**Kick-off: de-icing robot for overhead ground wires**

A grid operator in the mountains loses lines each winter when ice pulls the ground wires down. Crews now climb or switch the line off. The operator wants a cordless robot that a drone sets on the wire, that drives along it and clears the ice under radio control. It will own the robots and repair them in its own depots, so worn parts must change with hand tools.

Needs:
- Volume: 100 a year.
- Wire: 8 to 40 mm, slopes to 75 degrees, ice up to 60 mm thick on each side.
- Travel: at least 1.2 m/s on bare level wire.
- Drone: lifts 30 kg, sling included. We supply the sling, which must not conduct. The lifting point takes a proof pull of 1000 N.
- Landing: the drone holds its place to within 60 mm either way across the wire. Nobody is there to help.
- Supply: 48 V, to suit the operator's chargers; 3 hours' work per charge. The battery is swapped on site in five minutes.
- Weather: -40 °C, driving snow, falling ice.
- Radio: 2 km, with live pictures of the wire ahead and of the robot's hold on it.
- Safety: after an emergency stop or loss of power it must stay on the wire. With a dead main battery, the drone must still be able to fetch it.
- The robot's frame stays at the wire's potential.
- Transport: it travels ready for use in a crate 750 x 600 x 750 mm inside.

Money: works cost of €9,000 with the ground terminal, and no more than €10,000 for all dedicated tooling.

We are a small machine builder, at home in cut and machined plate. Two fitters will assemble these robots alongside other work, so sub-assemblies should be finished on the bench.

Please come back with a layout, the sums behind it, and a plain list of what still needs testing.

**Design reasoning**

## What a 75 degree wire asks

I budget 25 kg for the robot. On the steepest wire it pulls back with 25 x 9.81 x sin 75° = 237 N, yet presses on the wire with only 64 N. Holding on by weight would need a friction coefficient of 3.7, so the grip must be made.

An 8 mm wire with 60 mm of ice a side carries about 11.5 kg of ice per metre. Melting it takes 11.5 x 334 kJ = 1.07 kWh.

| Choice | Option | At the limit | Result |
|---|---|---|---|
| Clearing | Heat | 1.07 kWh a metre | Out: a 672 Wh battery clears 0.6 m |
| | Blades pushed by the wheels | 370 - 237 = 133 N to spare on the slope | Too weak alone |
| | Flail, then blades | About 10 J in the hammer head | Taken |
| Running gear | Two wheels, 260 apart | 651 mm overall | Taken |
| | Third wheel at the same pitch | 911 mm | Out of the crate |
| Motors | In line with the wheels | Axis 30 above the wire's top | Out: raises the centre of mass |
| | Below, with belts | Axis 43 below it | Taken |

## Pinching the wire

Each wheel has a free roller below it, on a carriage driven by a Tr12 x 3 screw. Two springs give 35 N/mm together. Fitted 14.5 mm short they push with about 505 N, and 4 mm more gives about 650 N. Another 11 mm stays free for lumps of ice.

The roller hangs 53 mm beside the screw. That moment loads bushes 48 mm apart with 650 x 53 / 48 = 718 N, so at a friction of 0.1 about 500 N reaches the wire. The wheels then need a friction coefficient of 237 / (2 x 500 + 64) = 0.22.

The stroke is 119 mm. An 8 mm wire is met after 113, so the 4 mm of squeeze still fits. The stub axle sees 1030 N at the springs' end: 1030 x 31 / 373 mm³ = 86 MPa at its 15.6 mm root.

The screw needs 650 x 0.003 / 2π = 0.31 N m before friction, about 1 N m at 30% efficiency; the gear motor gives 1.5. The thread locks itself while its friction stays above about 0.09. The flail's shake can take that away, and at their end the springs then turn the screw with 1030 x 0.003 / 2π = 0.49 N m. So each gear motor has a spring-applied brake of 0.1 N m, which holds 0.1 x 51 = 5.1 N m at the screw through the 51:1 gearbox, with no help from the thread.

## Driving: between 5:1 and 10:1

The motor gives 0.75 N m at 3500 rpm; the tread radius is 30 mm. With 91% efficiency, 5:1 yields 228 N from two wheels, short of 237. At 10:1 the speed falls to 1.1 m/s. A 7:1 reducer and a 24 to 28 tooth belt make 8.17:1: 5.6 N m a wheel, 370 N in all, 1.35 m/s.

A 2 N m brake on each motor holds 2 x 8.17 / 0.03 = 545 N at its tread, so either one has the torque to hold the slope. Its wheel alone would need a friction coefficient of 237 / (500 + 32) = 0.45. The polyurethane tread lies in a 120 degree V with an R10 root, which centres every wire size.

## Hammer first, then blades

A 150 W gear motor turns the flail at 1100 rpm. The 32 x 42 mm steel head weighs 0.265 kg and its middle runs 75 mm from the spindle, at 8.6 m/s. With its links it pulls with about 290 N. The front bearing, a 6001, carries 290 x 56 / 24 = 677 N; its static rating is 2.4 kN. Three pins let the chain fold when it hits.

The head clears a straight bare wire by 10.7 mm. Behind it, a middle blade runs 13 mm above the wire, upper side blades stand 64 apart and throat blades 44. The slot behind is 46.5 wide, or 44.3 past the cover's screw heads.

## Landing without help

The robot is open at the front. Two legs at 47 degrees and the 45 degree ramps of the rails lead the wire up into the slot. At the battery's lower edge the mouth is about 202 mm wide, which leaves a 40 mm wire 81 mm either way with the robot level.

The drone hooks a flat hoop that leans back 25 degrees. It is 7075, with an estimated 165 MPa at 1000 N. The sling has a laminate spreader, four laminate rungs and polyester rope. A bronze leaf rubs on the wire and bonds the frame to it.

## A frame the depot can open

Two 12 mm end frames reach over the wire. The rear hanger joins them. The front hanger carries both wheel drives and sits on four screws and two dowels. Once the shell, the wheel pulleys, the striker's cover and two of the screws under it are out, it comes off as one pod; then the wheels slide out for new treads. Jack screws tension the drive belts.

| Pieces | Material | Process and what it asks |
|---|---|---|
| End frames, hangers, cheeks, motor plate, striker plates, rails, legs, truss | Aluminium 6061-T6 | Laser-cut plate; flat outlines, fits cut in one set-up, end frames' pockets milled |
| Covers, back plate, control tub and panel | Aluminium 5052-H32 | Laser and bend |
| Battery hood | Stainless 304 | Laser and bend |
| Hoop; rollers | Aluminium 7075-T6 | Laser; turned |
| Pinch blocks, pushers, blade holder | Aluminium 6061-T6 | Milled |
| Hubs, motor housings | Aluminium 6061-T6 | Turned, seats in one chucking |
| Shafts, roller axles | Stainless 303 | Turned, journals ground |
| Guide rods | Hardened shaft steel | Sawn, tapped in the soft core, chromed |
| Spindle, links, hammer head | 42CrMo4 | Turned or laser-cut from tempered stock |
| Blades; chain pins | Stainless 420, hardened | Laser-cut and ground; turned and ground |
| Treads | TPU | Moulded onto the hubs |
| Shell | ASA, 3 mm | Drawn hot over a raised tool; needs draft |
| Formers, posts, brake covers, battery tray | PA12 | Nylon powder printing, no tool |
| Handle, rungs, spreader | Phenolic laminate | Routed |

The tooling limit decides the shell: an injection mould of this size would use up the whole €10,000. It also keeps the frame in plate instead of castings.

Bought: motors, reducers, brakes, encoders, belts, lead screws, bearings, cells, servo drives, radio, cameras and terminal.

## Power, cables and a dead battery

The battery has 13 x 4 cells of 3.5 Ah: 48 V x 14 Ah = 672 Wh, or 224 W for 3 hours. Radio, released brakes and contactor take 12 + 26 + 4 = 42 W of that.

All motors are fixed to the frame, so no cable flexes. Leads rise from the control tub to sockets in the rear hanger, where the pod unplugs; the camera on that hanger unplugs at the radio. A 19 Wh reserve feeds board and radio for about an hour, releases the pinch brakes and opens both grips.

## Order of assembly

1. Join frames and rear hanger; add cover, rails and hoop.
2. Fit the bench-built pinch units on their back plate, then the control panel.
3. Fit rollers and wheels, then the pod, belts and guard.
4. Add battery, antennas, legs, blades and striker.
5. Close the shell and fit the handle.

## Check against the brief

| Target | Verdict |
|---|---|
| 8 to 40 mm wire | Slot and grip fit. To be tested: on a thin, slack wire I estimate 4 mm under the hammer, and 1 mm while it runs up |
| 75 degrees | Missed so far on icy wire: the friction of 0.22 is unproven there, and the springs must follow what is measured, as below. The motors give 370 N on thin wire, and 328 on 40 mm wire, which bears on the tread at a radius of 34 mm. The weight takes 237, or 29.4 x 9.81 x sin 75° = 279 if the changes below bring the robot and its 0.6 kg sling to the drone's 30 kg. That leaves 328 - 279 = 49 N for the rolling drag of the pinched treads, where a 6:1 reducer would leave 1 N; the drag is to be tested |
| 60 mm of ice | To be tested. No blade reaches more than 21 mm below the wire's top; lower ice must break away with the rest |
| 1.2 m/s | Met by motor rating, 1.35 |
| 30 kg with sling | Met as drawn: 25.6 kg budgeted, to which the pinch brakes and the 3.5 Ah cells add 0.3; the robot may come out about 1 kg heavier still, which fits. The larger battery, stronger springs and drives must share the 30 - 26.9 = 3.1 kg that is left; whether they can is open until they are chosen and weighed |
| 1000 N pull; non-conducting sling | Proof pull and insulation to be tested; the sling's hook is aluminium, so its spreader and ropes must insulate |
| 60 mm landing error | On bare wire to be tested, since the robot hangs tilted. Missed on thick ice: wire and ice together must pass the throat blades, 44 mm apart, so the robot has to land on a stretch that is nearly bare. Question to the operator: can each iced span offer, or be given, such a stretch, at least 651 mm long plus twice the drone's error along the wire? |
| 48 V | Nominal voltage met: 13 x 3.7 = 48.1 V. Fit to the chargers isn't shown: they must end at 13 x 4.2 = 54.6 V. Question to the operator: do they? If not, the cell count must change |
| 3 hours | Missed under constant hard hammering; lighter work to be tested. At most 182 W is left for wheels and flail. Flail and the rest take (150 + 42) x 3 = 576 Wh, more than the 540 Wh of 2.8 Ah cells. The 672 Wh leave 96, or 32 W, for wheels and losses, but at an assumed 80% efficiency the flail's motor alone loses 38 W. In the cold the battery's heater can take another 30 W. The battery must grow by what the measured draw asks, at a cost in weight but without narrowing the mouth for the wire |
| Battery swap in five minutes | Six thumb screws and one plug; to be timed |
| -40 °C, snow, falling ice | Dry bushes, cold grease, heated battery; to be tested. The reserve's lithium pack has no heater, and common lithium-ion cells are rated to only about -20 °C: it needs a heater, or cells made for -40 °C |
| 2 km with pictures | Radio rated 6 km, two cameras; to be tested |
| Stays on after a stop | Missed so far on steep, icy wire. Wheel brakes and pinch brakes hold on paper; the treads' friction on icy wire and the pinch brakes under the flail's shake are to be tested. The springs must be sized from the friction measured on ice, and axles, guide rods, pinch motors and wheel drives to suit: at 0.1 and 29.4 kg, each roller must press with (279 / 0.1 - 75) / 2 = 1360 N, not 500 |
| Recovery | Missed. The reserve can open the grips, which is to be tested, but on a slope the drone must hold the robot before they open, or it slides. There is no hand release, so a failed control board leaves the grips shut. To be worked out: a load switch at the hoop that keeps them shut until the drone carries the full weight; and, for use once the robot is roped, a hexagon on each pinch screw that a key reaches from outside, though a hoop bracket stands over the rear screw, and a hand release for each pinch brake |
| Wire's potential | Bronze leaf; contact through ice to be tested |
| Crate | Met: 651 x 522 x 655 mm, in 750 x 600 x 750 |
| Depot repair with hand tools | Pod, wheels and blades come off by screws. A new tread comes with its hub, which sits behind a pressed bearing, so it takes a puller; to be tried |
| 100 a year, bench sub-assemblies | Pinch units, drives and striker are built on the bench; fitters' hours not timed |
| €9,000 and €10,000 | Not costed. Plate parts, printed covers and bought drives serve the first; the shell's tool and router nests, the tread mould and the drilling jigs weigh on the second |

The model that follows lacks the larger battery, a reserve fit for -40 °C, the resized springs with all that must suit them, the load switch, the hexagons and the pinch brakes' hand release, and all of them hold up its release.

design.py (build123d, millimetres) builds the pieces and their assembly, and ends with product, the parts list, where each made piece names the folder of its shop programs. Its other words: bodies: what moves as one, the first standing still; joins: how the copies of a body hold; joints: a tree, each at 0 in the pose drawn; stops: copies that meet at the end of a range; couples: gears, screws, belts and cables; springs: their two ends; cables: drawn only; order: each copy with the way it comes from, and how far; show: about six seconds of the product at work; beside: lies by the product; bends: pressed aside as the other moves; yearly: how many are made in a year; spec: the ratings, loads, sizes and flows of such a product; drives: what moves each axis; tools: tool points with their payload. Part 1 of 4:

FILE: design.py
"""Ground-wire de-icing robot: two driven wheels ride the wire, two rollers pinch it from below, a flail and five blades clear the ice."""

import functools
import math

from build123d import *


# X runs along the wire with the hammer at +X. The wire lies at y = 0 and comes in from the front (-Y), between truss and rails.
# The centre of mass lies a little in front of the wire, so the robot hangs rolled by about 13 degrees, which sets its hoop more upright.
PX, NX, PY, NY, PZ, NZ = (1, 0, 0), (-1, 0, 0), (0, 1, 0), (0, -1, 0), (0, 0, 1), (0, 0, -1)
UP = (Align.CENTER, Align.CENTER, Align.MIN)
DOWN = (Align.CENTER, Align.CENTER, Align.MAX)
SIDES = (1, -1)  # hammer end, tail end
PITCH = {3: 0.5, 4: 0.7, 5: 0.8, 6: 1.0, 8: 1.25}  # ISO metric coarse
CLEAR = {3: 3.4, 4: 4.5, 5: 5.5, 6: 6.6}
SINK = {3: 6.72, 4: 8.96, 5: 11.2}  # ISO 10642 head
LEAD_IN = 0.4
K6, G6, N7, H7 = 0.008, 0.01, 0.01, 0.01  # pressed journals lie over size and sliding ones under; pressed seats lie under size and sliding ones over
# Only the ring that turns against its load is pressed: the outer one in the rollers and at the flail, the inner one elsewhere.
BEARINGS = {"6002": (15, 32, 9), "6001": (12, 28, 8), "6901": (12, 24, 6), "608": (8, 22, 7), "708A": (8, 22, 7), "688": (8, 16, 5)}
SEATS = {name: round(outer - N7 if name in ("6001", "6901") else outer + H7, 2) for name, (_, outer, _) in BEARINGS.items()}
WAVE_WASHERS = {"688": (15.6, 12.8, 0.2, 0.9), "608": (21.6, 17.8, 0.3, 1.2)}  # outside, bore, sheet, working height

# Wire and wheels
WIRE_TOP = 348  # far enough under hammer and middle blade for a thin wire, which sinks into the treads and rises ahead of them
SLOT = 24  # half the width of the wire's slot
WHEEL_X = 130
TREAD_R, FLANGE_R, GROOVE_R, GROOVE_ANGLE = 30, 38, 10, 30  # a V with a round root centres wire of 8 to 40 mm
WHEEL_Z = WIRE_TOP + TREAD_R
WHEEL_W, TREAD_W, TREAD_T = 40, 38, 7
HUB_D = 2 * (FLANGE_R - TREAD_T)
SPACER, FLOAT = 4, 0.5

# Frame
FRAME_X, FRAME_T, FRAME_WEB = 209, 12, 2.5
FRAME_OUT, FRAME_MID = FRAME_X + FRAME_T, FRAME_X + FRAME_T / 2
FRONT_Y, BACK_Y = -60, 72
FLOOR_Z, SHELF_Z, ARM_Z, TOP_Z = 11.5, 156, 368, 404
FRAME_R = 4
FRAME_POCKETS = [[(-46, 40), (52, 40), (52, 122), (-46, 122)], [(-46, 131), (52, 131), (52, 228), (38, 228), (38, 146), (-46, 146)]]
LACING_Y, LACING_Z = 45, (52, 72, 92, 112, 168, 188, 208)
WALL_LACING_X, WALL_LACING_Z = 180, (167, 192, 217)
FRAME_HOLE, FRAME_SEAM_Y, FRAME_SEAM_Z, SEAM = (36, 280, 6.5, 6), 52, (60, 202), (1.5, 0.5)  # y, z, diameter, depth; the seams of the rear edge are milled lines
HANGER_T, HANGER_Z = 10, 348
HANGER_Y = SLOT + HANGER_T / 2
HANGER_LEG_X, HANGER_LEG_Z = 180, 293
HARNESS_X, HARNESS_Z = (30, -30, 0), 383  # sockets of front drive, rear drive, and radio with main switch
HANGER_WINDOW = (84, 26)  # their plugs pass through the front hanger
HANGER_BOLT_Z, ARM_BOLT_Z = (356, 386), (376, 396)
HANGER_DOWEL_D, HANGER_DOWEL_SEAT = 4, 8  # the dowels keep both hangers' bearing seats in line
HANGER_DOWEL_Z, ARM_DOWEL_Z = sum(HANGER_BOLT_Z) / 2, sum(ARM_BOLT_Z) / 2
STRIKER_PORT, STRIKER_LEAD_Y = (187, 378), -2  # x and z of the striker's socket; y where its lead rises
COVER_T, COVER_R, COVER_TOP = 1.5, 2.5, HANGER_Z - 1
COVER_FRONT_Z, COVER_FLOOR_Y, COVER_UPPER_Z = 140, -30, (185, 232, 305)
BACK_T, BACK_FLANGE, BACK_Z = 2, 25, 100  # the flange along the lower edge takes the pinch's tilt
BACK_SCREW_Z, BEAM_SCREW_X = (126, 215, 300, 385), (-185, -90, 0, 90, 170)
PANEL_TOP, PANEL_SCREW_Z = BACK_Z - 0.5, (30, 88)
TIE_X, TIE_Z, KEY_HOLE = (-42, -14, 14, 42), (210, 320), 6.5
BEAM_Y, BEAM_T, BEAM_X, BEAM_BOLT_Y = 36, 10, 223, 42
BEAM_TOP = TOP_Z + BEAM_T
FOOT_X, FOOT_Y, FOOT_H, FOOT_SEAT = 213.5, 62, 10, 3
RAIL_T = 8
RAIL = [(-76, 0), (24, 0), (24, 38), (-22, 38), (-22, 12), (-58, 12), (-58, 160), (20, 238), (52, 238), (52, 272), (28, 272), (-76, 168)]
RAIL_BOLTS = [(-14, 19), (14, 19), (-14, 31), (14, 31), (31, 247), (45, 247), (31, 262), (45, 262)]
KNEE, KNEE_BAR = (-67, 164), 12
STOP_AT, PANEL_HOLE = (-22, 100), 16.2  # y, z of the stop button

# Wheel drives
PLATE_Y, PLATE_T, PLATE_Z = -58, 8, (270, 348)
PLATE_FACE, PLATE_MID = PLATE_Y - PLATE_T, PLATE_Y - PLATE_T / 2
PLATE_BOLT_Z, PLATE_SLIDE, PLATE_SLOT = (282, 328), (-1, 5), 5.8  # the plate slides down to tension the belts, and up to free them
JACK_BLOCK, JACK_Z, JACK_BOLT, JACK_L = (14, 30, 12), 362, 9, 30  # a locked jack screw at each end holds the plate against the belts' pull
BELT_GUARD = [(PLATE_FACE - 0.5, PLATE_Z[0] - 0.5), (-53, PLATE_Z[0] - 0.5), (-28.5, 286), (-28.5, HANGER_Z - 1.5)]  # behind the cheeks' edges, on which the wire slides
BELT_GUARD_T, BELT_GUARD_X, BELT_GUARD_SCREW_X = 1, HANGER_LEG_X - 2, (-124, -42, 42, 124)
PLATE_WINDOWS = [(0, 305, 44, 54), (152, 293, 36, 26), (-152, 300, 36, 40)]
DRIVE_BELT = dict(pitch=5, width=15, teeth=(24, 28), centres=84.94, back=1.17, land=0.57, tooth=[(0.58, 1.94), (1.07, 1.61), (1.44, 0.97), (1.8, 0)])  # HTD 300-5M-15
DRIVE_Z = 305
DRIVE_X = WHEEL_X - math.sqrt(DRIVE_BELT["centres"] ** 2 - (WHEEL_Z - DRIVE_Z) ** 2)
PULLEY_W = 20
PULLEY_Y = SLOT + BEARINGS["6002"][2] + SPACER  # inner face of both pulleys, before the wire
REDUCER_RATIO, REDUCER_L, REDUCER_SIDE, REDUCER_SPIGOT, REDUCER_PCD = 7, 28, 60, 50, 70
MOTOR_D, MOTOR_PCD, MOTOR_PILOT = 84, 77, 30
STATOR_D, STATOR_BORE, STACK, WINDING, ROTOR_BORE = 70, 51, 10, 5, 40  # frameless motor 70 x 10
STACK_Z, CAP_Z, CAP_T = 40, 62, 7  # along the drive, from the reducer's face
MOTOR_PORT = (55, 10)
BRAKE_Z, BRAKE_D, BRAKE_L, BRAKE_PCD = CAP_Z + CAP_T, 70, 24, 62
ENCODER_Z, ENCODER_L, ENCODER_FLANGE, ENCODER_EARS = BRAKE_Z + BRAKE_L, 10, 2, 46
CUP_BORE, CUP_WALL, CUP_NOSE, CUP_BOSS, CUP_PORT_Z, CUP_SCREW_Z = MOTOR_D + 0.4, 2, 38, 6, 85, CAP_Z + CAP_T / 2  # the cover of brake and encoder
KEYS = {"wheel": (5, 25, 3), "pulley": (5, 16, 3), "reducer": (4, 16, 2.5), "brake": (2, 8, 1.2)}  # DIN 6885 A: width, length, depth in the shaft
BRAKE_KEY_Z, SUN_FLAT = BRAKE_Z + 7, (18, 25)
D_FLAT = 3  # from the axis of an 8 mm shaft to its flat

# Pinch units
PINCH_Y, STROKE, CUSHION, SCREW_LEAD = 53, 119, 15, 3  # Tr12 x 3
BLOCK_W, BLOCK_T, BLOCK_X = 2 * (BACK_Y - PINCH_Y), 14, 42
FOOT_BLOCK_Z, HEAD_Z = BACK_Z + 2 * BACK_T, WHEEL_Z - 17
ROD_X, ROD_D, ROD_SEAT, ROD_TAP, THRUST_SEAT = 30, 12, 6, 14, 11
ROD_Z = FOOT_BLOCK_Z + BLOCK_T - ROD_SEAT
ROD_L = HEAD_Z + ROD_SEAT - ROD_Z
FOOT_BOLT_X, HEAD_BOLT_X = 18, 19
NUT_Z, NUT_FLANGE, NUT_FLANGE_D, NUT_D, NUT_BOLT = FOOT_BLOCK_Z + BLOCK_T, 5, 30, 18, 12
SLIDE_X, SLIDE_W = 41, 34
PUSHER_Z, PUSHER_T = NUT_Z + NUT_FLANGE, 10
SPRING_L, SPRING_FREE, SPRING_D, SPRING_WIRE, SPRING_COILS = 68, 82.5, 25, 3.6, 10  # the pair: 35 N/mm, 505 N as fitted, 1030 N at the cushion's end
SPRING_SEAT, SPRING_POCKET, SPRING_BOSS = 18, SPRING_D + 1, 17  # each spring reaches up into the carriage, round the boss of the lower bush
GRIP = 4  # of the cushion gives 650 N; the rest is left for lumps
CARRIAGE_Z = PUSHER_Z + PUSHER_T + SPRING_L - SPRING_SEAT
CARRIAGE_H = HEAD_Z - STROKE - CARRIAGE_Z
TIES, TIE_L = [(17, 11.5), (-17, -11.5)], CARRIAGE_Z - PUSHER_Z  # ISO 7379 shoulder screws 6 x 60
BUSH_D, BUSH_L = 14, 10
ROLLER_Z, ROLLER_ROOT, ROLLER_W, ROLLER_CROWN = 200, 27, 24, 8  # it meets an 8 mm wire 6 before its stop, where it nests in the tread
AXLE_FLANGE, AXLE_FLANGE_T, AXLE_PILOT, AXLE_PCD, AXLE_COLLAR = 40, 5, 16, 30, 15.6
AXLE_Y = PINCH_Y - SLIDE_W / 2
AXLE_SLOT, LIP_W, LIP_T, LIP_END = 20, 25, 0.8, 15  # two lips close each slot
GUARD_L, GUARD_SEAT = 10, 4
PINCH_BELT = dict(pitch=3, width=9, teeth=(30, 30), centres=67.5, back=0.8, land=0.38, tooth=[(0.35, 1.15), (0.65, 0.94), (0.88, 0.55), (1.1, 0)])  # HTD 225-3M-9
HEAD_END, HEAD_STEP_X, HEAD_STEP = 88, 47, 9
HEAD_RELIEF = 16  # the outer corners are cut back, out of the upper sensor's field
GEAR_MOTOR_BOSS, GEAR_MOTOR_PCD, GEARBOX_L, PINCH_BRAKE_L = 22, 28, 39.5, 28
GEAR_MOTOR_SEAT, GEAR_MOTOR_SLIDE = GEAR_MOTOR_BOSS + 0.1, (-2, 0.5)  # the motor slides in to take its belt, and out to tension it
MOTOR_SLOT_X, MOTOR_SLOT_L = PINCH_BELT["centres"] + sum(GEAR_MOTOR_SLIDE) / 2, GEAR_MOTOR_SLIDE[1] - GEAR_MOTOR_SLIDE[0]
PINCH_PULLEY_Z, PINCH_PULLEY_HUB, PINCH_PULLEY_W = HEAD_Z + BLOCK_T + 1, 7.5, 12.7
SENSOR_X, SENSOR_BOLT, SENSOR_SLIDE = WHEEL_X + SLIDE_X + 6, (10, 28), 3
SENSOR_Z = (PUSHER_Z + 2, HEAD_Z - 1)  # one sees the pusher in the first 2 of the stroke only, the other the carriage in the last 1

# Striker
STRIKER_X, STRIKER_HALF, STRIKER_TOP = (172, 324), 34, 478
BASE_T, WALL_T, HOOD_R = 12, 6, 5
BASE_BOLT_X, BASE_BOLT_Y, BASE_PORT = (184, 203), 28.5, (STRIKER_PORT[0], STRIKER_LEAD_Y, 12)
BASE_BOLTS = [(x, side * BASE_BOLT_Y) for x in BASE_BOLT_X for side in SIDES]
DOWEL_Y, DOWEL_D, DOWEL_L, DOWEL_SEAT = (-3, 21), 5, 20, 9  # they take the flail's sideways shake
DOWEL_SLOT = (6, DOWEL_L - DOWEL_SEAT + 0.5)  # length and depth; the second dowel stands in a slot that points at the first
WALL_BOLT_Y = 20
STRIKER_SCREW_Z = (422, 466)
SPINDLE_Z = 456
NOSE_SIDE, NOSE_L, NOSE_REAR_SEAT, NOSE_PILOT, NOSE_BOLT = 40, 38, 7, 20, 16.5
NOSE_X = STRIKER_X[1] - WALL_T - NOSE_L
SEAL_CAP_D, SEAL_CAP_T, SEAL_CAP_PILOT, SEAL_CAP_PCD = 44, 4, 26, 35  # with sunk screws, the folded flail passes it by 2
TANG, TANG_PLAY = 5, 0.05  # the motor's shaft floats in a slot of the spindle, and takes none of its shake
FLAIL_X, LINK_PITCH, LINK_R, LINK_T, LINK_PLATE_T, LINK_PLAY = 346, 15, 6.5, 8, 4, 0.2
PIN_D, EYE_D, HUB_R, CROSS_PIN = 5, 7, 10, 4
CHAIN_W = LINK_T + 2 * (LINK_PLAY + LINK_PLATE_T)
PIN_Z = [SPINDLE_Z - LINK_PITCH * k for k in (1, 2, 3)]
HEAD_D, HEAD_L, HEAD_SHOULDER, HEAD_NECK, HEAD_EYE, HEAD_SLOT = 32, 42, 5, 16, 7, 15

# Cutters
HOLDER_T, HOLDER_HALF, HOLDER_SLOT, HOLDER_Z, HOLDER_CROWN = 25, 32, 26, 326, 365
HOLDER_BOLTS = [(-8, 386), (8, 386)]
BLADE_T, BLADE_X, BLADE_BACK, THROAT_BACK = 4, 226, 392, 327
BLADE = [(0, 0), (55, 0), (83, 5), (83, 8), (54, 11), (48, 16), (22, 24), (0, 24)]
BLADE_HOLES = [(10, 6), (10, 18)]
THROAT_BLADE = [*BLADE[:5], (22, 31), (0, 31)]  # the lower pair lies inside the holder and cuts the ice to 44, less than any slot behind it
THROAT_HOLES, THROAT_BEVEL = [(10, 8), (10, 23)], 45
MIDDLE_BLADE = [(0, -15), (22, -15), (49, -3), (49, 3), (22, 15), (0, 15)]
MIDDLE_HOLES = [(10, -8), (10, 8)]
BEVEL, EDGE_LAND = 15, 0.3

# Guide: places are s up the legs from their feet and n out of their plane
GUIDE_FOOT, GUIDE_ANGLE = (-337, 8), 47
CHEEK_X, CHEEK_T = 187, 8
CHEEK = [(-34, 400), (-34, 290), (-SLOT, 290), (-SLOT, 283), (-90, 247), (-126, 223), (-168, 178), (-186, 178), (-186, 235), (-154, 366), (-76, 400)]  # its toe leads the wire past the hanger
CHEEK_WINDOW = [(-82, 276), (-82, 370), (-140, 350), (-152, 262), (-134, 244)]
CHEEK_BOLT_Z = (302, 345, 388)
LEG_X, LEG_T, LEG_W, LEG_L = CHEEK_X + CHEEK_T, 8, 16, 275
LEG_BOLT_S, LEG_HOLE_S = (245, 270), (42, 58, 74, 90, 106, 150, 166, 182, 198)
TRUSS_T, TRUSS_S, TRUSS_RIB, TRUSS_CHORD, TRUSS_CROSS = 4, (10, 139), 4.5, 8, 80
TRUSS_BOLT_X, TRUSS_BOLT_S, TRUSS_PAD = LEG_X - 6, (14, 134), 9
LUG, LUG_L, LUG_PITCH = 12, 24, 12
ANTENNA_N, ANTENNA_X, WHIP_X, ANTENNA_D = 26, (83, 118), -97, 11
BAR_S, BAR_W, BAR_T, BAR_BOLT = 261, 26, 8, 9
SWITCH_X, SWITCH_D = -176, 12
CLIP_X, CLIP_T, CLIP_SCREW_X = (66, 135), 10, (71, 130)

# Shell. A row is a cut through it: z and y of the front face, x where that starts to fall back, how far it falls, right and left half length.
SHELL_WALL, SHELL_CORNER, SHELL_PAINT = 3, 9, 0.06
SHELL_LEAN, SHELL_DRAFT = 6, 3  # it leaves its tool forward and a little upward
SHELL_TOP, SHELL_HEM, SHELL_SKIRT_Z, SHELL_RIM_Y, SHELL_BACK_Y = 427, 177, 385, -42, 52
SHELL_ROWS = [
    (130, -197, 180, 2, 208, 208),
    (235, -197, 180, 2, 208, 208),
    (265, -190, 168, 6, 209, 212),
    (295, -184, 156, 12, 218, 230),
    (322, -178.5, 150, 16, 230, 249),
    (348, -173, 146, 18, 233, 254),
    (370, -168.5, 145, 18, 233, 251),
    (378, -164, 146, 18, 232, 249),
    (384, -156, 148, 17, 232, 247),
    (440, -12, 196, 2, 230, 220),
]
SHELL_SPANS = [(0, 1), (1, 6), (6, 8), (8, 9)]  # skirt, flank, shoulder, roof slope
SPINE_Y, SPINE_X, SPINE_Z, SPINE_FALL = -53, 240, (240, 410), SHELL_LEAN + SHELL_DRAFT  # the cheek that stands out beside the blades; its underside falls to draw
SHELL_RIM = [(-176, SHELL_HEM), (-128, 228), (-92, 252), (SHELL_RIM_Y, 278)]
STRIKER_NOTCH = (168, -40)
SHELL_SLOTS, SHELL_SLOT_TOP = [(WHIP_X, 17), (ANTENNA_X[0], 21), (ANTENNA_X[1], 21)], 215
SHELL_OVAL = (-177, 207, 33, 22)  # x, z, height, width
SHELL_EYE = (-117, 355, 52, 28, 25)  # y, z, length, width, slope
POSTS = [(166, 321), (-125, 339)]
SHELL_SCREWS = {  # a point outside and the way in
    1: [((221, -108, 500), NZ), ((300, -144, 324), NX), ((300, -92, 270), NX), ((300, -152, 238), NX)],
    -1: [((-214, -100, 500), NZ), ((-238, -300, 335), PY), ((-300, -92, 270), PX), ((-300, -152, 238), PX)],
}
FORMER = [(-64, 392), (-64, 368), (-76, 340), (-82, 260), (-150, 228), (-172, 240), (-168, 290), (-148, 366)]
FORMER_T, FORMER_BOLTS, BOSS_D, BOSS_L = 4, [(-72, 378), (-161, 285)], 12, 13
INSERT_D, INSERT_L = {3: 4, 4: 5}, {3: 4, 4: 6}
CAMERA, CAMERA_BOLTS = 24, [(-8, -8), (8, -8)]
PINCH_CAMERA = (62, 391)
LEAN = math.radians(SHELL_LEAN)

# Handle and hoop
HANDLE_X, HANDLE_H, HANDLE_T, HANDLE_BOLT_X, HANDLE_SEAT = 63, 39, 14, 52, 6
HANDLE_WINDOW = (42, 3, 15, 32)  # half length, sill, spring of the arch, crown
HOOP_AT, HOOP_LEAN = (33, 61, BEAM_TOP), 25
HOOP_X, HOOP_STRAIGHT, HOOP_CORNER, HOOP_H, HOOP_W, HOOP_T = 179, 162, 70, 256, 14, 10
HOOP_FOOT, HOOP_FOOT_W, HOOP_FOOT_TOP = 20, 24, (45, 62)
HOOP_FOOT_X = HOOP_X + HOOP_W / 2 - HOOP_FOOT_W / 2
FORK_FLOOR = HOOP_FOOT - 0.5
BRACKET_W, BRACKET_T, BRACKET_H, BRACKET_BOLT, BRACKET_TAP = 30, 20, 41, (5.5, 31), (8, 3)

# Battery and control box
BATTERY_AT, BATTERY_L, BATTERY_H, BATTERY_T = (59.5, -108, 73.5), 273, 97, 1
BATTERY_D = FRONT_Y - COVER_T - BATTERY_AT[1]
EAR, KNOB_X, KNOB_Z = 17, 145.5, {1: (-39, -13, 13, 39), -1: (-39, 39)}
TRAY_D, TRAY_WALL, TRAY_BOSS = 104, 2, 7
HOOD_SCREW_Y, HOOD_END_Z, HOOD_TOP_X = 9, (-33, 33), (-125, -63, 63, 125)
SOCKET_AT, SOCKET_D, SOCKET_SEAL = (23, 5), 20, 0.8  # the 1 mm seal as squeezed
PLUG_L = 61  # of a 20 mm cable plug, from its panel
CELLS, CELL_PITCH, CELL_L, TRAY_RIB_X = (13, 4), 19.5, 66, (-115, -40, 40, 115)  # 18650
GROMMET_AT, GROMMET_D, GROMMET_BORE = (-140, 140), 16, 12
TUB_AT, TUB_L, TUB_H, TUB_D = (0, 10.5, 56), 396, 80, 59.5
TUB_POSTS, TUB_POST_L = [(x, z) for x in (188, -188) for z in (30, 74)] + [(-98, 57), (42, 57)], 60
GASKET_T, GASKET_W = 2, 7
GLAND_Y, GLAND_X = 32, (-184, -65, -39, -13, 13, 39, 65, 184)
BATTERY_GLAND, BATTERY_GLAND_D = (-160, 60), 20
BOARD_X, BOARD_L, BOARD_H, BOARD_T, BOARD_POST, BOARD_HOLES = -28, 130, 68, 1.6, 6, (122, 60)
BOARD_PLUGS = {"stop": (-51, 26), "contactor": (-40, 26), "rear pinch": (-23, 26), "rear brake": (-6, 26), "radio": (8, 26), "front brake": (22, 26), "front pinch": (40, 26),
               "supply": (-50, -26), "rear low": (-34, -28), "rear high": (-21, -28), "front low": (16, -28), "front high": (29, -28), "drives": (46, -28)}
UNIT_X = {"contactor": (-163,), "converter": (-122,), "servo drive": (68, 113, 158)}
UNIT_BOLT, RADIO_BOLT = 14, 30
LOOM_BEND = 3.2  # radius of the motor cables' loose cores, in diameters
RESERVE_Z, RESERVE_BOLT = 150, 30
LEAF_W, LEAF_T, LEAF_R, LEAF_BOLT, LEAF_PRELOAD = 30, 0.3, 2, 4.5, 8
LEAF = [(-FRAME_X, ARM_Z - LEAF_T / 2), (-225, ARM_Z - LEAF_T / 2), (-280, WIRE_TOP - LEAF_PRELOAD), (-289, WIRE_TOP - LEAF_PRELOAD / 2)]

TERMINAL_AT, TERMINAL = (-81, -190, 0), (224, 136, 80)
RUNG_L, RUNG_W, RUNG_T, RUNG_EYE, ROPE = 300, 11, 6, 20, 8
RUNGS = [(-36, -760, 7), (-60, -1017, 7), (-72, -1213, 31), (-136, -1409, 3)]  # x, y, heading
SPREADER_AT, SPREADER_HEADING = (-196, -1642), 2
SPREADER_X, SPREADER_L, SPREADER_T, SPREADER_RIB, TONGUE, TONGUE_L = 172, 180, 12, 22, 44, 228
SPREADER_EYE = (146, 12)
HOOK_T, HOOK_NOSE, HOOK_BARB, HOOK_BARB_R, HOOK_BOLTS, HOOK_BAR = 3, 316, (244, 54), 7, (198, 218), (12, 6)
HOOK_SHANK = 22


# Features
def seat(point, facing):
    """The place on a face where a screw or hole sits: its z looks out of the work."""
    return Location(Plane(point, z_dir=facing))


def drill(points, facing, d, depth):
    with Locations(*[seat(p, facing) for p in points]):
        Cylinder(d / 2, depth, align=DOWN, mode=Mode.SUBTRACT)


def tap(points, facing, d, depth):
    """A blind thread, drilled three pitches deeper."""
    drill(points, facing, d, depth)
    drill(points, facing, d - PITCH[d], depth + 3 * PITCH[d])


def countersink(points, facing, d, mouth):
    with Locations(*[seat(p, facing) for p in points]):
        Cone(d / 2, mouth / 2, (mouth - d) / 2, align=DOWN, mode=Mode.SUBTRACT)


def fit_bore(points, facing, d, depth):
    """An H7 seat with its lead-in."""
    drill(points, facing, d, depth)
    countersink(points, facing, d, d + 2 * LEAD_IN)


def circle_of(diameter, count, start=45, z=0):
    return [(diameter / 2 * math.cos(a), diameter / 2 * math.sin(a), z) for a in (math.radians(start + 360 * k / count) for k in range(count))]


def rounded(points, radius):
    with BuildSketch() as outline:
        Polygon(*points, align=None)
        if radius:
            fillet(outline.vertices(), radius)
    return outline.sketch.face() if outline.sketch.face().normal_at().Z > 0 else -outline.sketch.face()


def strip(points, t, r):
    """The section of a sheet that is bent along the middle line through the points, with inside radius r."""
    points = [Vector(p) for p in points]
    ways = [(b - a).normalized() for a, b in zip(points, points[1:])]
    mitres = [(a + b) / (1 + a.dot(b)) for a, b in zip([ways[0], *ways], [*ways, ways[-1]])]
    with BuildSketch() as section:
        with BuildLine():
            for side in SIDES:
                radii = [r if side * a.cross(b).Z > 0 else r + t for a, b in zip(ways, ways[1:])]
                FilletPolyline(*[p + Vector(-m.Y, m.X) * (side * t / 2) for p, m in zip(points, mitres)], radius=radii)
            for p, m in ((points[0], mitres[0]), (points[-1], mitres[-1])):
                Line(*[p + Vector(-m.Y, m.X) * (side * t / 2) for side in SIDES])
        make_face()
    return section.sketch


def contour(start, steps, inside=False):
    """Radius and z along steps of (diameter, length), with a lead-in on every outer corner."""
    points, z, out = [], start, -1 if inside else 1
    for k, (d, length) in enumerate(steps):
        lead = [k + way in (-1, len(steps)) or out * (d - steps[k + way][0]) > 4 * LEAD_IN for way in (-1, 1)]
        points += [(d / 2 - out * LEAD_IN, z), (d / 2, z + LEAD_IN)] if lead[0] else [(d / 2, z)]
        z += length
        points += [(d / 2, z - LEAD_IN), (d / 2 - out * LEAD_IN, z)] if lead[1] else [(d / 2, z)]
    return points


def half_section(start, outside, bore=()):
    """What is revolved about Z to give a turned piece."""
    inner = contour(start, bore, True) if bore else [(0, start), (0, start + sum(length for _, length in outside))]
    return Plane.XZ * rounded(contour(start, outside) + inner[::-1], 0)


def keyway(shaft, z, key):
    """The cutter's sweep for a key on +X of a shaft about Z."""
    width, length, depth = KEYS[key]
    with BuildPart() as cut:
        with BuildSketch(Plane.YZ.offset(shaft / 2 - depth)):
            with Locations((0, z)):
                SlotOverall(length, width, rotation=90)
        extrude(amount=width)
    return cut.part


def folded_tray(length, height, depth, t, r, ear=0):
    """A sheet tray that opens toward +Y; its end walls close the corners and may carry ears."""
    x, z, bend = (length - t) / 2, (height - t) / 2, r + t
    with BuildPart() as tray:
        extrude(strip([(-x, 2 * bend), (-x, t / 2), (x, t / 2), (x, 2 * bend)], t, r), amount=height / 2 - bend, both=True)
        extrude(Plane.YZ * strip([(2 * bend, -z), (t / 2, -z), (t / 2, z), (2 * bend, z)], t, r), amount=length / 2 - bend, both=True)
        for side in SIDES:
            with Locations((0, (depth + bend) / 2, side * z)):
                Box(length - 2 * t - 0.4, depth - bend, t)
            if ear:
                extrude(strip([(side * x, bend), (side * x, depth - t / 2), (side * (length / 2 + ear), depth - t / 2)], t, r), amount=height / 2, both=True)
            else:
                with Locations((side * x, (depth + bend) / 2, 0)):
                    Box(t, depth - bend, height)
    return tray.part


# Places
GUIDE = Location((0, *GUIDE_FOOT), (GUIDE_ANGLE, 0, 0))  # x, s, n
HOOP = Location(HOOP_AT, (90 - HOOP_LEAN, 0, 0))
BELT_WAYS = [(side * (WHEEL_X - DRIVE_X), 0, WHEEL_Z - DRIVE_Z) for side in SIDES]
WHEELS = [Location(Plane((side * WHEEL_X, 0, WHEEL_Z), x_dir=way, z_dir=NY)) for side, way in zip(SIDES, BELT_WAYS)]
DRIVES = [Location(Plane((side * DRIVE_X, PLATE_FACE, DRIVE_Z), x_dir=PX, z_dir=NY)) for side in SIDES]
OUTPUTS = [Location(Plane((side * DRIVE_X, 0, DRIVE_Z), x_dir=way, z_dir=NY)) for side, way in zip(SIDES, BELT_WAYS)]
PINCHES = [Location((side * WHEEL_X, PINCH_Y, 0)) for side in SIDES]
HEADS = [place * Rot(0, 0, turn) for place, turn in zip(PINCHES, (180, 0))]  # both motors lie inboard
GEAR_MOTORS = [place * Pos(PINCH_BELT["centres"], 0, HEAD_Z + HEAD_STEP) for place in HEADS]
GEAR_SHAFTS = [place * Rot(0, 0, 180 / PINCH_BELT["teeth"][1]) for place in GEAR_MOTORS]
ROLLERS = [Location(Plane((side * WHEEL_X, 0, ROLLER_Z), x_dir=PX, z_dir=NY)) for side in SIDES]
NOSE = Location(Plane((NOSE_X, 0, SPINDLE_Z), x_dir=PZ, z_dir=PX))
BLADES = [Location(Plane((BLADE_X, y, BLADE_BACK), x_dir=PX, z_dir=PY)) for y in (HOLDER_HALF, -HOLDER_HALF - BLADE_T)]
THROATS = {side: Location(Plane((BLADE_X, side * (HOLDER_SLOT - BLADE_T), THROAT_BACK), x_dir=PX, z_dir=(0, side, 0))) for side in SIDES}  # far, near
MIDDLE = Location((BLADE_X, 0, HOLDER_CROWN - BLADE_T))
BRACKETS = [Location((HOOP_AT[0] + side * HOOP_FOOT_X, *HOOP_AT[1:])) for side in SIDES]
LUGS = [GUIDE * Location((side * TRUSS_BOLT_X, s + way * LUG_PITCH / 2, LEG_W / 2 - TRUSS_T - LUG / 2), (0, 0, 90 + 90 * way)) for side in SIDES for s, way in zip(TRUSS_BOLT_S, SIDES)]
BATTERY = Location(BATTERY_AT)
HOOD_SEATS = [seat((side * BATTERY_L / 2, HOOD_SCREW_Y, z), (side, 0, 0)) for side in SIDES for z in HOOD_END_Z] + [seat((x, HOOD_SCREW_Y, BATTERY_H / 2), PZ) for x in HOOD_TOP_X]
KNOBS = [(BATTERY_AT[0] + side * KNOB_X, BATTERY_AT[2] + z) for side in SIDES for z in KNOB_Z[side]]
BOARD = Location(Plane((BOARD_X, BACK_Y - BOARD_POST, TUB_AT[2]), x_dir=PX, z_dir=NY))
BOARD_POSTS = [(BOARD_X + i * BOARD_HOLES[0] / 2, TUB_AT[2] + j * BOARD_HOLES[1] / 2) for i in SIDES for j in SIDES]
UNITS = {name: [Location(Plane((x, BACK_Y, TUB_AT[2]), x_dir=PX, z_dir=NY)) for x in xs] for name, xs in UNIT_X.items()}
UNIT_BOLTS = [(x, TUB_AT[2] + way * UNIT_BOLT) for xs in UNIT_X.values() for x in xs for way in SIDES]
SENSORS = [Location(Plane((side * SENSOR_X, BACK_Y, z), x_dir=way, z_dir=NY)) for side in SIDES for z, way in zip(SENSOR_Z, (PX, NX))]  # their plugs look at each other
RESERVE = Location(Plane((0, BACK_Y, RESERVE_Z), x_dir=PX, z_dir=NY))
HARNESS = [Location(Plane((x, SLOT, HARNESS_Z), x_dir=PX, z_dir=NY)) for x in HARNESS_X]
STRIKER_SOCKET = Location(Plane((STRIKER_PORT[0], SLOT, STRIKER_PORT[1]), x_dir=PZ, z_dir=NY))
GLANDS = [seat((x, GLAND_Y, TUB_AT[2] + TUB_H / 2), PZ) for x in GLAND_X]
BATTERY_ENTRY = seat((BATTERY_GLAND[0], TUB_AT[1], BATTERY_GLAND[1]), NY)
CAMERAS = [Location(Plane((LEG_X + FORMER_T, *SHELL_EYE[:2]), x_dir=PY, z_dir=PX)), Location(Plane((PINCH_CAMERA[0], SLOT, PINCH_CAMERA[1]), x_dir=NX, z_dir=NY))]
STOP = seat((-FRAME_X - FRAME_WEB, *STOP_AT), NX)
SWITCH = GUIDE * seat((SWITCH_X, BAR_S, ANTENNA_N), NY)
RUNG_PLACES = [Location((x, y, RUNG_EYE / 2), (0, 0, heading)) * Rot(90, 0, 0) for x, y, heading in RUNGS]
BARB_DROP = HOOK_BARB[1] - SPREADER_T / 2
SPREADER_TILT = math.degrees(math.atan2(BARB_DROP, HOOK_BARB[0]) + math.asin(HOOK_BARB_R / math.hypot(BARB_DROP, HOOK_BARB[0])))
SPREADER = Location((*SPREADER_AT, 0), (0, 0, 180 + SPREADER_HEADING)) * Rot(SPREADER_TILT, 0, 0) * Pos(0, 0, SPREADER_T / 2)


def point(place, x=0, y=0, z=0):
    return tuple((place * Pos(x, y, z)).position)


def on_guide(s, n):
    return point(GUIDE, 0, s, n)[1:]


BACK_BOLTS = [(side * FRAME_MID, z) for side in SIDES for z in BACK_SCREW_Z] + [(x, TOP_Z + BEAM_T / 2) for x in BEAM_SCREW_X]
PANEL_BOLTS = [(side * FRAME_MID, z) for side in SIDES for z in PANEL_SCREW_Z]
FOOT_BOLTS = [(side * WHEEL_X + way * FOOT_BOLT_X, FOOT_BLOCK_Z + BLOCK_T / 2) for side in SIDES for way in SIDES]
HEAD_BOLTS = [(side * WHEEL_X + way * HEAD_BOLT_X, HEAD_Z + BLOCK_T / 2) for side in SIDES for way in SIDES]
BRACKET_TAPS = [point(place, way * BRACKET_TAP[0], BRACKET_TAP[1])[:2] for place in BRACKETS for way in SIDES]
BAR_BOLTS = [on_guide(BAR_S + BAR_T / 2, ANTENNA_N + way * BAR_BOLT) for way in SIDES]
LEG_BOLTS = [on_guide(s, 0) for s in LEG_BOLT_S]
SENSOR_BOLTS = [point(place, 0, along)[::2] for place in SENSORS for along in SENSOR_BOLT]
RESERVE_BOLTS = [(side * RESERVE_BOLT, RESERVE_Z) for side in SIDES]
JACK_BOLTS = [(PLATE_MID + way * JACK_BOLT, JACK_Z) for way in SIDES]
JACKS = [Location((side * (CHEEK_X - JACK_BLOCK[0] / 2), PLATE_MID, JACK_Z)) for side in SIDES]
BLADE_BOLTS = [(BLADE_X + x, BLADE_BACK - down) for x, down in BLADE_HOLES]
THROAT_BOLTS = [(BLADE_X + x, THROAT_BACK + up) for x, up in THROAT_HOLES]


# Frame
def end_frame(side):
    """An end wall with the arm that reaches over the wire; x = 0 is its inner face."""
    out, face, mid = (side, 0, 0), side * FRAME_T, side * FRAME_T / 2
    with BuildPart() as frame:
        with BuildSketch(Plane.YZ) as outline:
            Polygon((FRONT_Y, FLOOR_Z), (BACK_Y, FLOOR_Z), (BACK_Y, TOP_Z), (-SLOT, TOP_Z), (-SLOT, ARM_Z), (SLOT, ARM_Z), (SLOT, SHELF_Z), (FRONT_Y, SHELF_Z), align=None)
            fillet([v for v in outline.vertices() if round(v.X) in (FRONT_Y, SLOT)], FRAME_R)
        extrude(amount=FRAME_T, dir=out)
        for pocket in FRAME_POCKETS:
            extrude(Plane.YZ.offset(side * FRAME_WEB) * rounded(pocket, 6), amount=FRAME_T, dir=out, mode=Mode.SUBTRACT)
        drill([(side * FRAME_WEB, LACING_Y, z) for z in LACING_Z], out, CLEAR[3], FRAME_WEB)
        with Locations(*[(face, FRAME_SEAM_Y, z) for z in FRAME_SEAM_Z]):
            Box(2 * SEAM[1], BACK_Y - FRAME_SEAM_Y, SEAM[0], align=(Align.CENTER, Align.MIN, Align.CENTER), mode=Mode.SUBTRACT)
        drill([(face, *FRAME_HOLE[:2])], out, *FRAME_HOLE[2:])
        drill([(face, y, z) for y, z in RAIL_BOLTS], out, 4, FRAME_T)
        drill([(face, HANGER_Y, HANGER_DOWEL_Z)], out, HANGER_DOWEL_D + H7, FRAME_T)
        drill([(mid, -SLOT, ARM_DOWEL_Z)], NY, HANGER_DOWEL_D - 0.02, HANGER_DOWEL_SEAT + 1)
        drill([(face, HANGER_Y, z) for z in HANGER_BOLT_Z], out, CLEAR[5], FRAME_T)
        countersink([(face, HANGER_Y, z) for z in HANGER_BOLT_Z], out, CLEAR[5], SINK[5])
        tap([(mid, -SLOT, z) for z in ARM_BOLT_Z], NY, 5, 12)
        tap([(mid, FRONT_Y, COVER_FRONT_Z)] + [(mid, SLOT, z) for z in COVER_UPPER_Z], NY, 4, 8)
        tap([(mid, COVER_FLOOR_Y, FLOOR_Z)], NZ, 4, 8)
        tap([(side * (FOOT_X - FRAME_X), FOOT_Y, FLOOR_Z)], NZ, 3, 7)
        tap([(mid, BACK_Y, z) for z in PANEL_SCREW_Z + BACK_SCREW_Z], PY, 4, 10)
        tap([(mid, BEAM_BOLT_Y, TOP_Z)], PZ, 6, 12)
        if side > 0:
            drill([(face, y, z) for y, z in HOLDER_BOLTS], out, 6, FRAME_T)
            drill([(mid, y, TOP_Z) for y in DOWEL_Y], PZ, DOWEL_D - 0.02, DOWEL_SEAT + 1)
        else:
            drill([(side * FRAME_WEB, *STOP_AT)], out, PANEL_HOLE, FRAME_WEB)
            tap([(mid, way * LEAF_BOLT, ARM_Z) for way in SIDES], NZ, 3, 7)
    return frame.part


def make_head_frame():
    return end_frame(1)


def make_tail_frame():
    return end_frame(-1)


def hanger_features(side):
    """The bearing seats of a hanger whose face at y = 0 looks at the wire."""
    _, outer, width = BEARINGS["6002"]
    axes = [(way * WHEEL_X, 0, WHEEL_Z) for way in SIDES]
    fit_bore(axes, (0, -side, 0), SEATS["6002"], width)
    drill(axes, (0, -side, 0), outer - 5, HANGER_T)
    tap([(x, side * (BASE_BOLT_Y - SLOT), TOP_Z) for x in BASE_BOLT_X], PZ, 4, 10)


def make_rear_hanger():
    with BuildPart() as hanger:
        with Locations((0, HANGER_T / 2, HANGER_Z)):
            Box(2 * FRAME_X, HANGER_T, TOP_Z - HANGER_Z, align=UP)
        hanger_features(1)
        drill([(x, 0, z) for x, z in HEAD_BOLTS], NY, 5, HANGER_T)
        drill([(x, 0, HARNESS_Z) for x in HARNESS_X], NY, SOCKET_D + 0.3, HANGER_T)
        drill([(STRIKER_PORT[0], 0, STRIKER_PORT[1])], NY, PANEL_HOLE, HANGER_T)
        camera = [(x, HANGER_T, z) for x, _, z in (point(CAMERAS[1], *p) for p in CAMERA_BOLTS)]
        drill(camera, PY, CLEAR[3], HANGER_T)
        countersink(camera, PY, CLEAR[3], SINK[3])
        for side in SIDES:
            tap([(side * FRAME_X, HANGER_T / 2, z) for z in HANGER_BOLT_Z], (side, 0, 0), 5, 10)
            drill([(side * FRAME_X, HANGER_T / 2, HANGER_DOWEL_Z)], (side, 0, 0), HANGER_DOWEL_D - 0.02, HANGER_DOWEL_SEAT + 1)
    return hanger.part


def make_front_hanger():
    half = [(HANGER_LEG_X, HANGER_Z), (HANGER_LEG_X, HANGER_LEG_Z), (FRAME_X - 6, HANGER_LEG_Z), (FRAME_OUT, HANGER_Z), (FRAME_OUT, TOP_Z)]
    with BuildPart() as hanger:
        extrude(Plane.XZ * rounded(half + [(-x, z) for x, z in half[::-1]], 4), amount=HANGER_T, dir=NY)
        hanger_features(-1)
        with BuildSketch(Plane.XZ):
            with Locations((0, HARNESS_Z)):
                RectangleRounded(*HANGER_WINDOW, 8)
        extrude(amount=HANGER_T, mode=Mode.SUBTRACT)
        fit_bore([(side * FRAME_MID, 0, ARM_DOWEL_Z) for side in SIDES], PY, HANGER_DOWEL_D + H7, HANGER_T)
        drill([(side * FRAME_MID, 0, z) for side in SIDES for z in ARM_BOLT_Z], PY, CLEAR[5], HANGER_T)
        cheeks = [(side * (CHEEK_X + CHEEK_T / 2), 0, z) for side in SIDES for z in CHEEK_BOLT_Z]
        drill(cheeks, PY, CLEAR[5], HANGER_T)
        countersink(cheeks, PY, CLEAR[5], SINK[5])
        tap([(side * HANDLE_BOLT_X, -HANGER_T / 2, TOP_Z) for side in SIDES], PZ, 5, 10)
    return hanger.part


def make_body_cover():
    """Floor, front, shelf and slot wall in one sheet."""
    h = COVER_T / 2
    with BuildPart() as cover:
        line = [(BACK_Y, FLOOR_Z - h), (FRONT_Y - h, FLOOR_Z - h), (FRONT_Y - h, SHELF_Z + h), (SLOT - h, SHELF_Z + h), (SLOT - h, COVER_TOP)]
        extrude(Plane.YZ * strip(line, COVER_T, COVER_R), amount=FRAME_OUT, both=True)
        with BuildSketch(Plane.XZ.offset(-FRONT_Y)):
            with Locations(BATTERY_AT[::2]):
                RectangleRounded(BATTERY_L - 1, BATTERY_H - 1, 2)
        extrude(amount=COVER_T, mode=Mode.SUBTRACT)
        with BuildSketch(Plane.XZ.offset(-SLOT)):
            with Locations(*[(side * WHEEL_X, ROLLER_Z + STROKE / 2) for side in SIDES]):
                SlotCenterToCenter(STROKE, AXLE_SLOT, rotation=90)
        extrude(amount=COVER_T, mode=Mode.SUBTRACT)
        drill([(x, FRONT_Y, z) for x, z in KNOBS], PY, 5.4, COVER_T)  # M4 clinch nuts
        drill([(GROMMET_AT[0], FRONT_Y, GROMMET_AT[1])], PY, GROMMET_D, COVER_T)
        for side in SIDES:
            drill([(side * FRAME_MID, FRONT_Y, COVER_FRONT_Z)] + [(side * FRAME_MID, SLOT, z) for z in COVER_UPPER_Z], PY, CLEAR[4], COVER_T)
            drill([(side * WALL_LACING_X, SLOT, z) for z in WALL_LACING_Z], PY, CLEAR[3], COVER_T)
            drill([(side * FRAME_MID, COVER_FLOOR_Y, FLOOR_Z)], PZ, CLEAR[4], COVER_T)
            drill([(side * FOOT_X, FOOT_Y, FLOOR_Z)], PZ, CLEAR[3], COVER_T)
    return cover.part


def make_back_plate():
    with BuildPart() as plate:
        with BuildSketch(Plane.XZ):
            with Locations((0, (FOOT_BLOCK_Z + BEAM_TOP) / 2)):
                RectangleRounded(2 * FRAME_OUT, BEAM_TOP - FOOT_BLOCK_Z, 3)
            with Locations(*SENSOR_BOLTS):
                SlotCenterToCenter(SENSOR_SLIDE, CLEAR[3], rotation=90, mode=Mode.SUBTRACT)
        extrude(amount=BACK_T, dir=PY)
        middle = BACK_Z + BACK_T / 2
        extrude(Plane.YZ * strip([(BACK_T / 2, FOOT_BLOCK_Z + 1), (BACK_T / 2, middle), (-BACK_FLANGE, middle)], BACK_T, BACK_T), amount=FRAME_X - 2, both=True)
        ties = [(x, z) for x in TIE_X for z in TIE_Z]
        set_screws = [(side * x, PINCH_PULLEY_Z + PINCH_PULLEY_HUB / 2) for side in SIDES for x in (WHEEL_X, WHEEL_X - PINCH_BELT["centres"])]
        for holes, d in ((BACK_BOLTS + ties, CLEAR[4]), (FOOT_BOLTS + HEAD_BOLTS, CLEAR[5]), (RESERVE_BOLTS, CLEAR[3]), (set_screws, KEY_HOLE)):
            drill([(x, 0, z) for x, z in holes], NY, d, BACK_T)
    return plate.part


def make_control_panel():
    """The tub's lid and heat sink; it comes off from behind with the electrics on it."""
    with BuildPart() as panel:
        with BuildSketch(Plane.XZ):
            with Locations((0, (FLOOR_Z + PANEL_TOP) / 2)):
                RectangleRounded(2 * FRAME_OUT, PANEL_TOP - FLOOR_Z, 3)
        extrude(amount=BACK_T, dir=PY)
        for holes, d in ((PANEL_BOLTS + TUB_POSTS, CLEAR[4]), (UNIT_BOLTS, CLEAR[3]), (BOARD_POSTS, 4.2)):
            drill([(x, 0, z) for x, z in holes], NY, d, BACK_T)
    return panel.part


def make_hoop_beam():
    with BuildPart() as beam:
        with BuildSketch():
            with Locations((0, (BEAM_Y + BACK_Y) / 2)):
                RectangleRounded(2 * BEAM_X, BACK_Y - BEAM_Y, 2)
        extrude(amount=BEAM_T)
        drill([(side * FRAME_MID, BEAM_BOLT_Y, 0) for side in SIDES], NZ, CLEAR[6], BEAM_T)
        drill([(*p, 0) for p in BRACKET_TAPS], NZ, CLEAR[5], BEAM_T)
        countersink([(*p, 0) for p in BRACKET_TAPS], NZ, CLEAR[5], SINK[5])
        tap([(x, BACK_Y, BEAM_T / 2) for x in BEAM_SCREW_X], PY, 4, 10)
    return beam.part

def make_rail():
    """The skid, post and 45 degree ramp that lead the wire up into its slot."""
    with BuildPart() as rail:
        extrude(Plane.YZ * rounded(RAIL, 3), amount=RAIL_T, dir=PX)
        drill([(0, *p) for p in RAIL_BOLTS + [KNEE]], NX, CLEAR[4], RAIL_T)
    return rail.part


def make_knee_bar():
    with BuildPart() as bar:
        Box(2 * FRAME_OUT, KNEE_BAR, KNEE_BAR)
        for side in SIDES:
            tap([(side * FRAME_OUT, 0, 0)], (side, 0, 0), 4, 10)
    return bar.part


def make_cheek():
    with BuildPart() as cheek:
        with BuildSketch(Plane.YZ):
            add(rounded(CHEEK, 3))
            add(rounded(CHEEK_WINDOW, 6), mode=Mode.SUBTRACT)
            with Locations(*[(PLATE_MID, z + sum(PLATE_SLIDE) / 2) for z in PLATE_BOLT_Z]):
                SlotCenterToCenter(PLATE_SLIDE[1] - PLATE_SLIDE[0], PLATE_SLOT, rotation=90, mode=Mode.SUBTRACT)
        extrude(amount=CHEEK_T)
        drill([(0, *p) for p in BAR_BOLTS], NX, CLEAR[4], CHEEK_T)
        drill([(0, *p) for p in LEG_BOLTS], NX, CLEAR[5], CHEEK_T)
        drill([(0, *p) for p in FORMER_BOLTS + JACK_BOLTS], NX, 4, CHEEK_T)
        tap([(CHEEK_T / 2, -SLOT - HANGER_T, z) for z in CHEEK_BOLT_Z], PY, 5, 12)
    return cheek.part


def make_motor_plate():
    with BuildPart() as plate:
        with BuildSketch(Plane.XZ):
            with Locations((0, sum(PLATE_Z) / 2)):
                RectangleRounded(2 * CHEEK_X, PLATE_Z[1] - PLATE_Z[0], 2)
            for x, z, length, height in PLATE_WINDOWS:
                with Locations((x, z)):
                    RectangleRounded(length, height, 6, mode=Mode.SUBTRACT)
        extrude(amount=PLATE_T)
        fit_bore([(side * DRIVE_X, -PLATE_T, DRIVE_Z) for side in SIDES], NY, REDUCER_SPIGOT + 2 * H7, PLATE_T)
        drill([(side * DRIVE_X + x, 0, DRIVE_Z + z) for side in SIDES for x, z, _ in circle_of(REDUCER_PCD, 4)], PY, CLEAR[5], PLATE_T)
        posts = [(x, 0, z) for x, z in POSTS]
        drill(posts, PY, CLEAR[4], PLATE_T)
        countersink(posts, PY, CLEAR[4], SINK[4])  # the heads lie flush: the rear belt runs over the tail post's screw
        drill([(side * RADIO_BOLT, 0, DRIVE_Z) for side in SIDES], PY, CLEAR[3], PLATE_T)
        for side in SIDES:
            tap([(side * CHEEK_X, -PLATE_T / 2, z) for z in PLATE_BOLT_Z], (side, 0, 0), 5, 12.5)
        tap([(x, -PLATE_T / 2, PLATE_Z[0]) for x in BELT_GUARD_SCREW_X], NZ, 4, 8.5)
    return plate.part


def make_jack_block():
    with BuildPart() as block:
        Box(*JACK_BLOCK)
        drill([(JACK_BLOCK[0] / 2, way * JACK_BOLT, 0) for way in SIDES], PX, CLEAR[4], JACK_BLOCK[0])
        drill([(0, 0, JACK_BLOCK[2] / 2)], PZ, 5, JACK_BLOCK[2])
    return block.part


def make_belt_guard():
    """It keeps fingers, wire and ice out of both drive belts."""
    with BuildPart() as guard:
        extrude(Plane.YZ * strip(BELT_GUARD, BELT_GUARD_T, 2), amount=BELT_GUARD_X, both=True)
        drill([(x, PLATE_MID, PLATE_Z[0]) for x in BELT_GUARD_SCREW_X], PZ, CLEAR[4], BELT_GUARD_T)
    return guard.part


# Guide
def make_leg():
    with BuildPart() as leg:
        with BuildSketch(Plane.YZ):
            with Locations((LEG_L / 2, 0)):
                SlotCenterToCenter(LEG_L, LEG_W)
        extrude(amount=LEG_T)
        drill([(0, s, 0) for s in LEG_BOLT_S], NX, 5, LEG_T)
        drill([(0, s, 0) for s in LEG_HOLE_S], NX, CLEAR[3], LEG_T)
        drill([(0, s + way * LUG_PITCH, LEG_W / 2 - TRUSS_T - LUG / 2) for s, way in zip(TRUSS_BOLT_S, SIDES)], NX, CLEAR[4], LEG_T)
    return leg.part


def make_truss():
    low, high = TRUSS_S
    knot = low + (high - low) * (1 - TRUSS_CROSS / LEG_X)
    ribs = [((0, low), (0, high))] + [rib for side in SIDES for rib in (((side * LEG_X, high), (-side * TRUSS_CROSS, low)), ((side * LEG_X, low), (0, high)), ((side * TRUSS_CROSS, low), (side * TRUSS_CROSS, knot)))]
    with BuildPart() as truss:
        with BuildSketch(mode=Mode.PRIVATE) as lattice:
            for a, b in ribs:
                SlotCenterPoint((Vector(a) + Vector(b)) / 2, b, TRUSS_RIB)
            with Locations((0, low), (0, high)):
                Rectangle(2 * LEG_X, TRUSS_CHORD)
            with Locations(*[(side * TRUSS_BOLT_X, s) for side in SIDES for s in TRUSS_BOLT_S]):
                Circle(TRUSS_PAD)
            with Locations((0, (low + high) / 2)):
                Rectangle(2 * LEG_X, high - low + TRUSS_CHORD, mode=Mode.INTERSECT)
        windows = [wire.offset_2d(-1, Kind.INTERSECTION).offset_2d(1) for wire in lattice.face().inner_wires()]
        extrude(Face(lattice.face().outer_wire(), windows), amount=TRUSS_T, dir=PZ)
        drill([(side * TRUSS_BOLT_X, s, 0) for side in SIDES for s in TRUSS_BOLT_S], NZ, CLEAR[4], TRUSS_T)
        drill([(x, high, 0) for x in CLIP_SCREW_X], NZ, CLEAR[3], TRUSS_T)
    return truss.part


def make_truss_lug():
    with BuildPart() as lug:
        Box(LUG, LUG_L, LUG)
        drill([(0, LUG_PITCH / 2, LUG / 2)], PZ, 4, LUG)
        drill([(LUG / 2, -LUG_PITCH / 2, 0)], PX, 4, LUG)
    return lug.part


def make_antenna_bar():
    with BuildPart() as bar:
        Box(2 * CHEEK_X, BAR_T, BAR_W)
        drill([(x, BAR_T / 2, 0) for x in (*ANTENNA_X, WHIP_X)], PY, 8, BAR_T)
        drill([(SWITCH_X, BAR_T / 2, 0)], PY, SWITCH_D + 0.2, BAR_T)
        for side in SIDES:
            tap([(side * CHEEK_X, 0, way * BAR_BOLT) for way in SIDES], (side, 0, 0), 4, 9)
    return bar.part


def make_antenna_clip():
    """z = 0 lies on the truss."""
    axis = ANTENNA_N - LEG_W / 2
    with BuildPart() as clip:
        with BuildSketch(Plane.XZ) as outline:
            with Locations((sum(CLIP_X) / 2, 0)):
                Rectangle(CLIP_X[1] - CLIP_X[0], axis + 1, align=(Align.CENTER, Align.MIN))
            with Locations(*[(x, axis) for x in ANTENNA_X]):
                Circle(ANTENNA_D / 2 + 3)
                Circle(ANTENNA_D / 2 + 0.3, mode=Mode.SUBTRACT)
        extrude(amount=CLIP_T / 2, both=True)
        insert_holes([(x, 0, 0) for x in CLIP_SCREW_X], NZ, 3)
    return clip.part


# Shell
def shell_section(row, corner, depth):
    z, y, flat, fall, *halves = row
    draft, edges, ends = math.radians(SHELL_DRAFT), [], []
    for side, half in zip(SIDES, halves):
        turn, centre = 2 * math.atan2(fall, half - corner - flat), Vector(half - corner, fall + corner)
        points = [Vector(flat, 0), centre + Vector(math.sin(turn), -math.cos(turn)) * corner, centre + Vector(math.cos(draft), -math.sin(draft)) * corner]
        points.append(points[2] + Vector(math.tan(draft), 1) * (depth - points[2].Y))
        a, b, c, d = [Vector(side * p.X, p.Y) for p in points]
        swept = Edge.make_tangent_arc(a, (side, 0, 0), b)
        edges += [swept, Edge.make_tangent_arc(b, swept % 1, c), Edge.make_line(c, d)]
        ends.append((a, d))
    edges += [Edge.make_line(*pair) for pair in zip(*ends)]
    return Plane((0, y, z), x_dir=PX, z_dir=(0, math.sin(LEAN), math.cos(LEAN))) * Face(Wire(edges))


def shell_rows(wall):
    """The rows, moved in by a wall."""
    up, rows = Vector(math.sin(LEAN), math.cos(LEAN)), []
    for k, (z, y, flat, fall, *halves) in enumerate(SHELL_ROWS):
        before, after = SHELL_ROWS[max(k - 1, 0)], SHELL_ROWS[min(k + 1, len(SHELL_ROWS) - 1)]
        runs = [run for run in (Vector(y - before[1], z - before[0]), Vector(after[1] - y, after[0] - z)) if run.length]
        along = sum((run.normalized() for run in runs), Vector()).normalized()
        shift = Vector(along.Y, -along.X) * wall / along.dot(runs[0].normalized())
        rise = Vector(after[1] - before[1], after[0] - before[0]).dot(up)
        slopes = [(b - a) / rise for a, b in zip(before[4:], after[4:])]
        rows.append((z + shift.Y, y + shift.X, flat, fall, *(half - wall * math.hypot(1, s) + s * shift.dot(up) for half, s in zip(halves, slopes))))
    return rows


@functools.cache
def shell_body(wall=0):
    """The shell's outer body, or with a wall the room inside it."""
    sections = [shell_section(row, SHELL_CORNER - wall, 330 + wall) for row in shell_rows(wall)]
    with BuildPart() as spine:
        plan = [(150, SPINE_Y + wall), (SPINE_X - wall, SPINE_Y + wall), (SPINE_X - wall + 8, 100), (150, 100)]
        extrude(Plane.XY.offset(SPINE_Z[1] - wall) * rounded(plan, 0), amount=SPINE_Z[1] - SHELL_HEM, dir=NZ)
        split(bisect_by=Plane((0, SPINE_Y, SPINE_Z[0])).rotated((-SPINE_FALL, 0, 0)).offset(wall))
        fillet([e for e in spine.edges() if e.center().X > 160 and e.center().Y < 90 and e.center().Z > SPINE_Z[0] + wall + 1], 6 - wall)
    with BuildPart() as body:
        for first, last in SHELL_SPANS:
            loft(sections[first:last + 1], ruled=last == first + 1)
        add(spine.part)
        split(bisect_by=Plane.XY.offset(SHELL_TOP - wall), keep=Keep.BOTTOM)
    return body.part


def shell_seat(start, way):
    """Where a line from outside meets the shell, square to its skin."""
    spot, normal = min(shell_body().find_intersection_points(Axis(start, way)), key=lambda hit: (hit[0] - Vector(start)).length)
    return seat(spot, normal if normal.dot(Vector(way)) < 0 else -normal)


FORMER_SEATS = {side: [shell_seat(*line) for line in lines] for side, lines in SHELL_SCREWS.items()}
POST_SEATS = [shell_seat((x, -300, z), PY) for x, z in POSTS]
SHELL_SEATS = FORMER_SEATS[1] + FORMER_SEATS[-1] + POST_SEATS
SHELL_SIDE = [(-220, SHELL_HEM), *SHELL_RIM, (SHELL_RIM_Y, SHELL_SKIRT_Z), (SHELL_BACK_Y, SHELL_SKIRT_Z), (SHELL_BACK_Y, 450), (-220, 450)]
TRIM_R = 7


def shell_front_openings():
    with BuildSketch() as openings:
        for x, width in SHELL_SLOTS:
            with Locations((x, SHELL_HEM - 10)):
                SlotOverall(2 * (SHELL_SLOT_TOP - SHELL_HEM + 10), width, rotation=90)
        with Locations(SHELL_OVAL[:2]):
            SlotOverall(*SHELL_OVAL[2:], rotation=90)
    return openings.sketch


def shell_eye():
    with BuildSketch() as eye:
        with Locations(SHELL_EYE[:2]):
            SlotOverall(*SHELL_EYE[2:4], rotation=SHELL_EYE[4])
    return eye.sketch


def shell_side():
    with BuildSketch() as side:
        Polygon(*SHELL_SIDE, align=None)
        fillet([v for v in side.vertices() if (round(v.X), round(v.Y)) in SHELL_RIM[1:3]], 80)
        fillet([v for v in side.vertices() if (round(v.X), round(v.Y)) == (SHELL_RIM_Y, SHELL_SKIRT_Z)], TRIM_R)
    return side.sketch
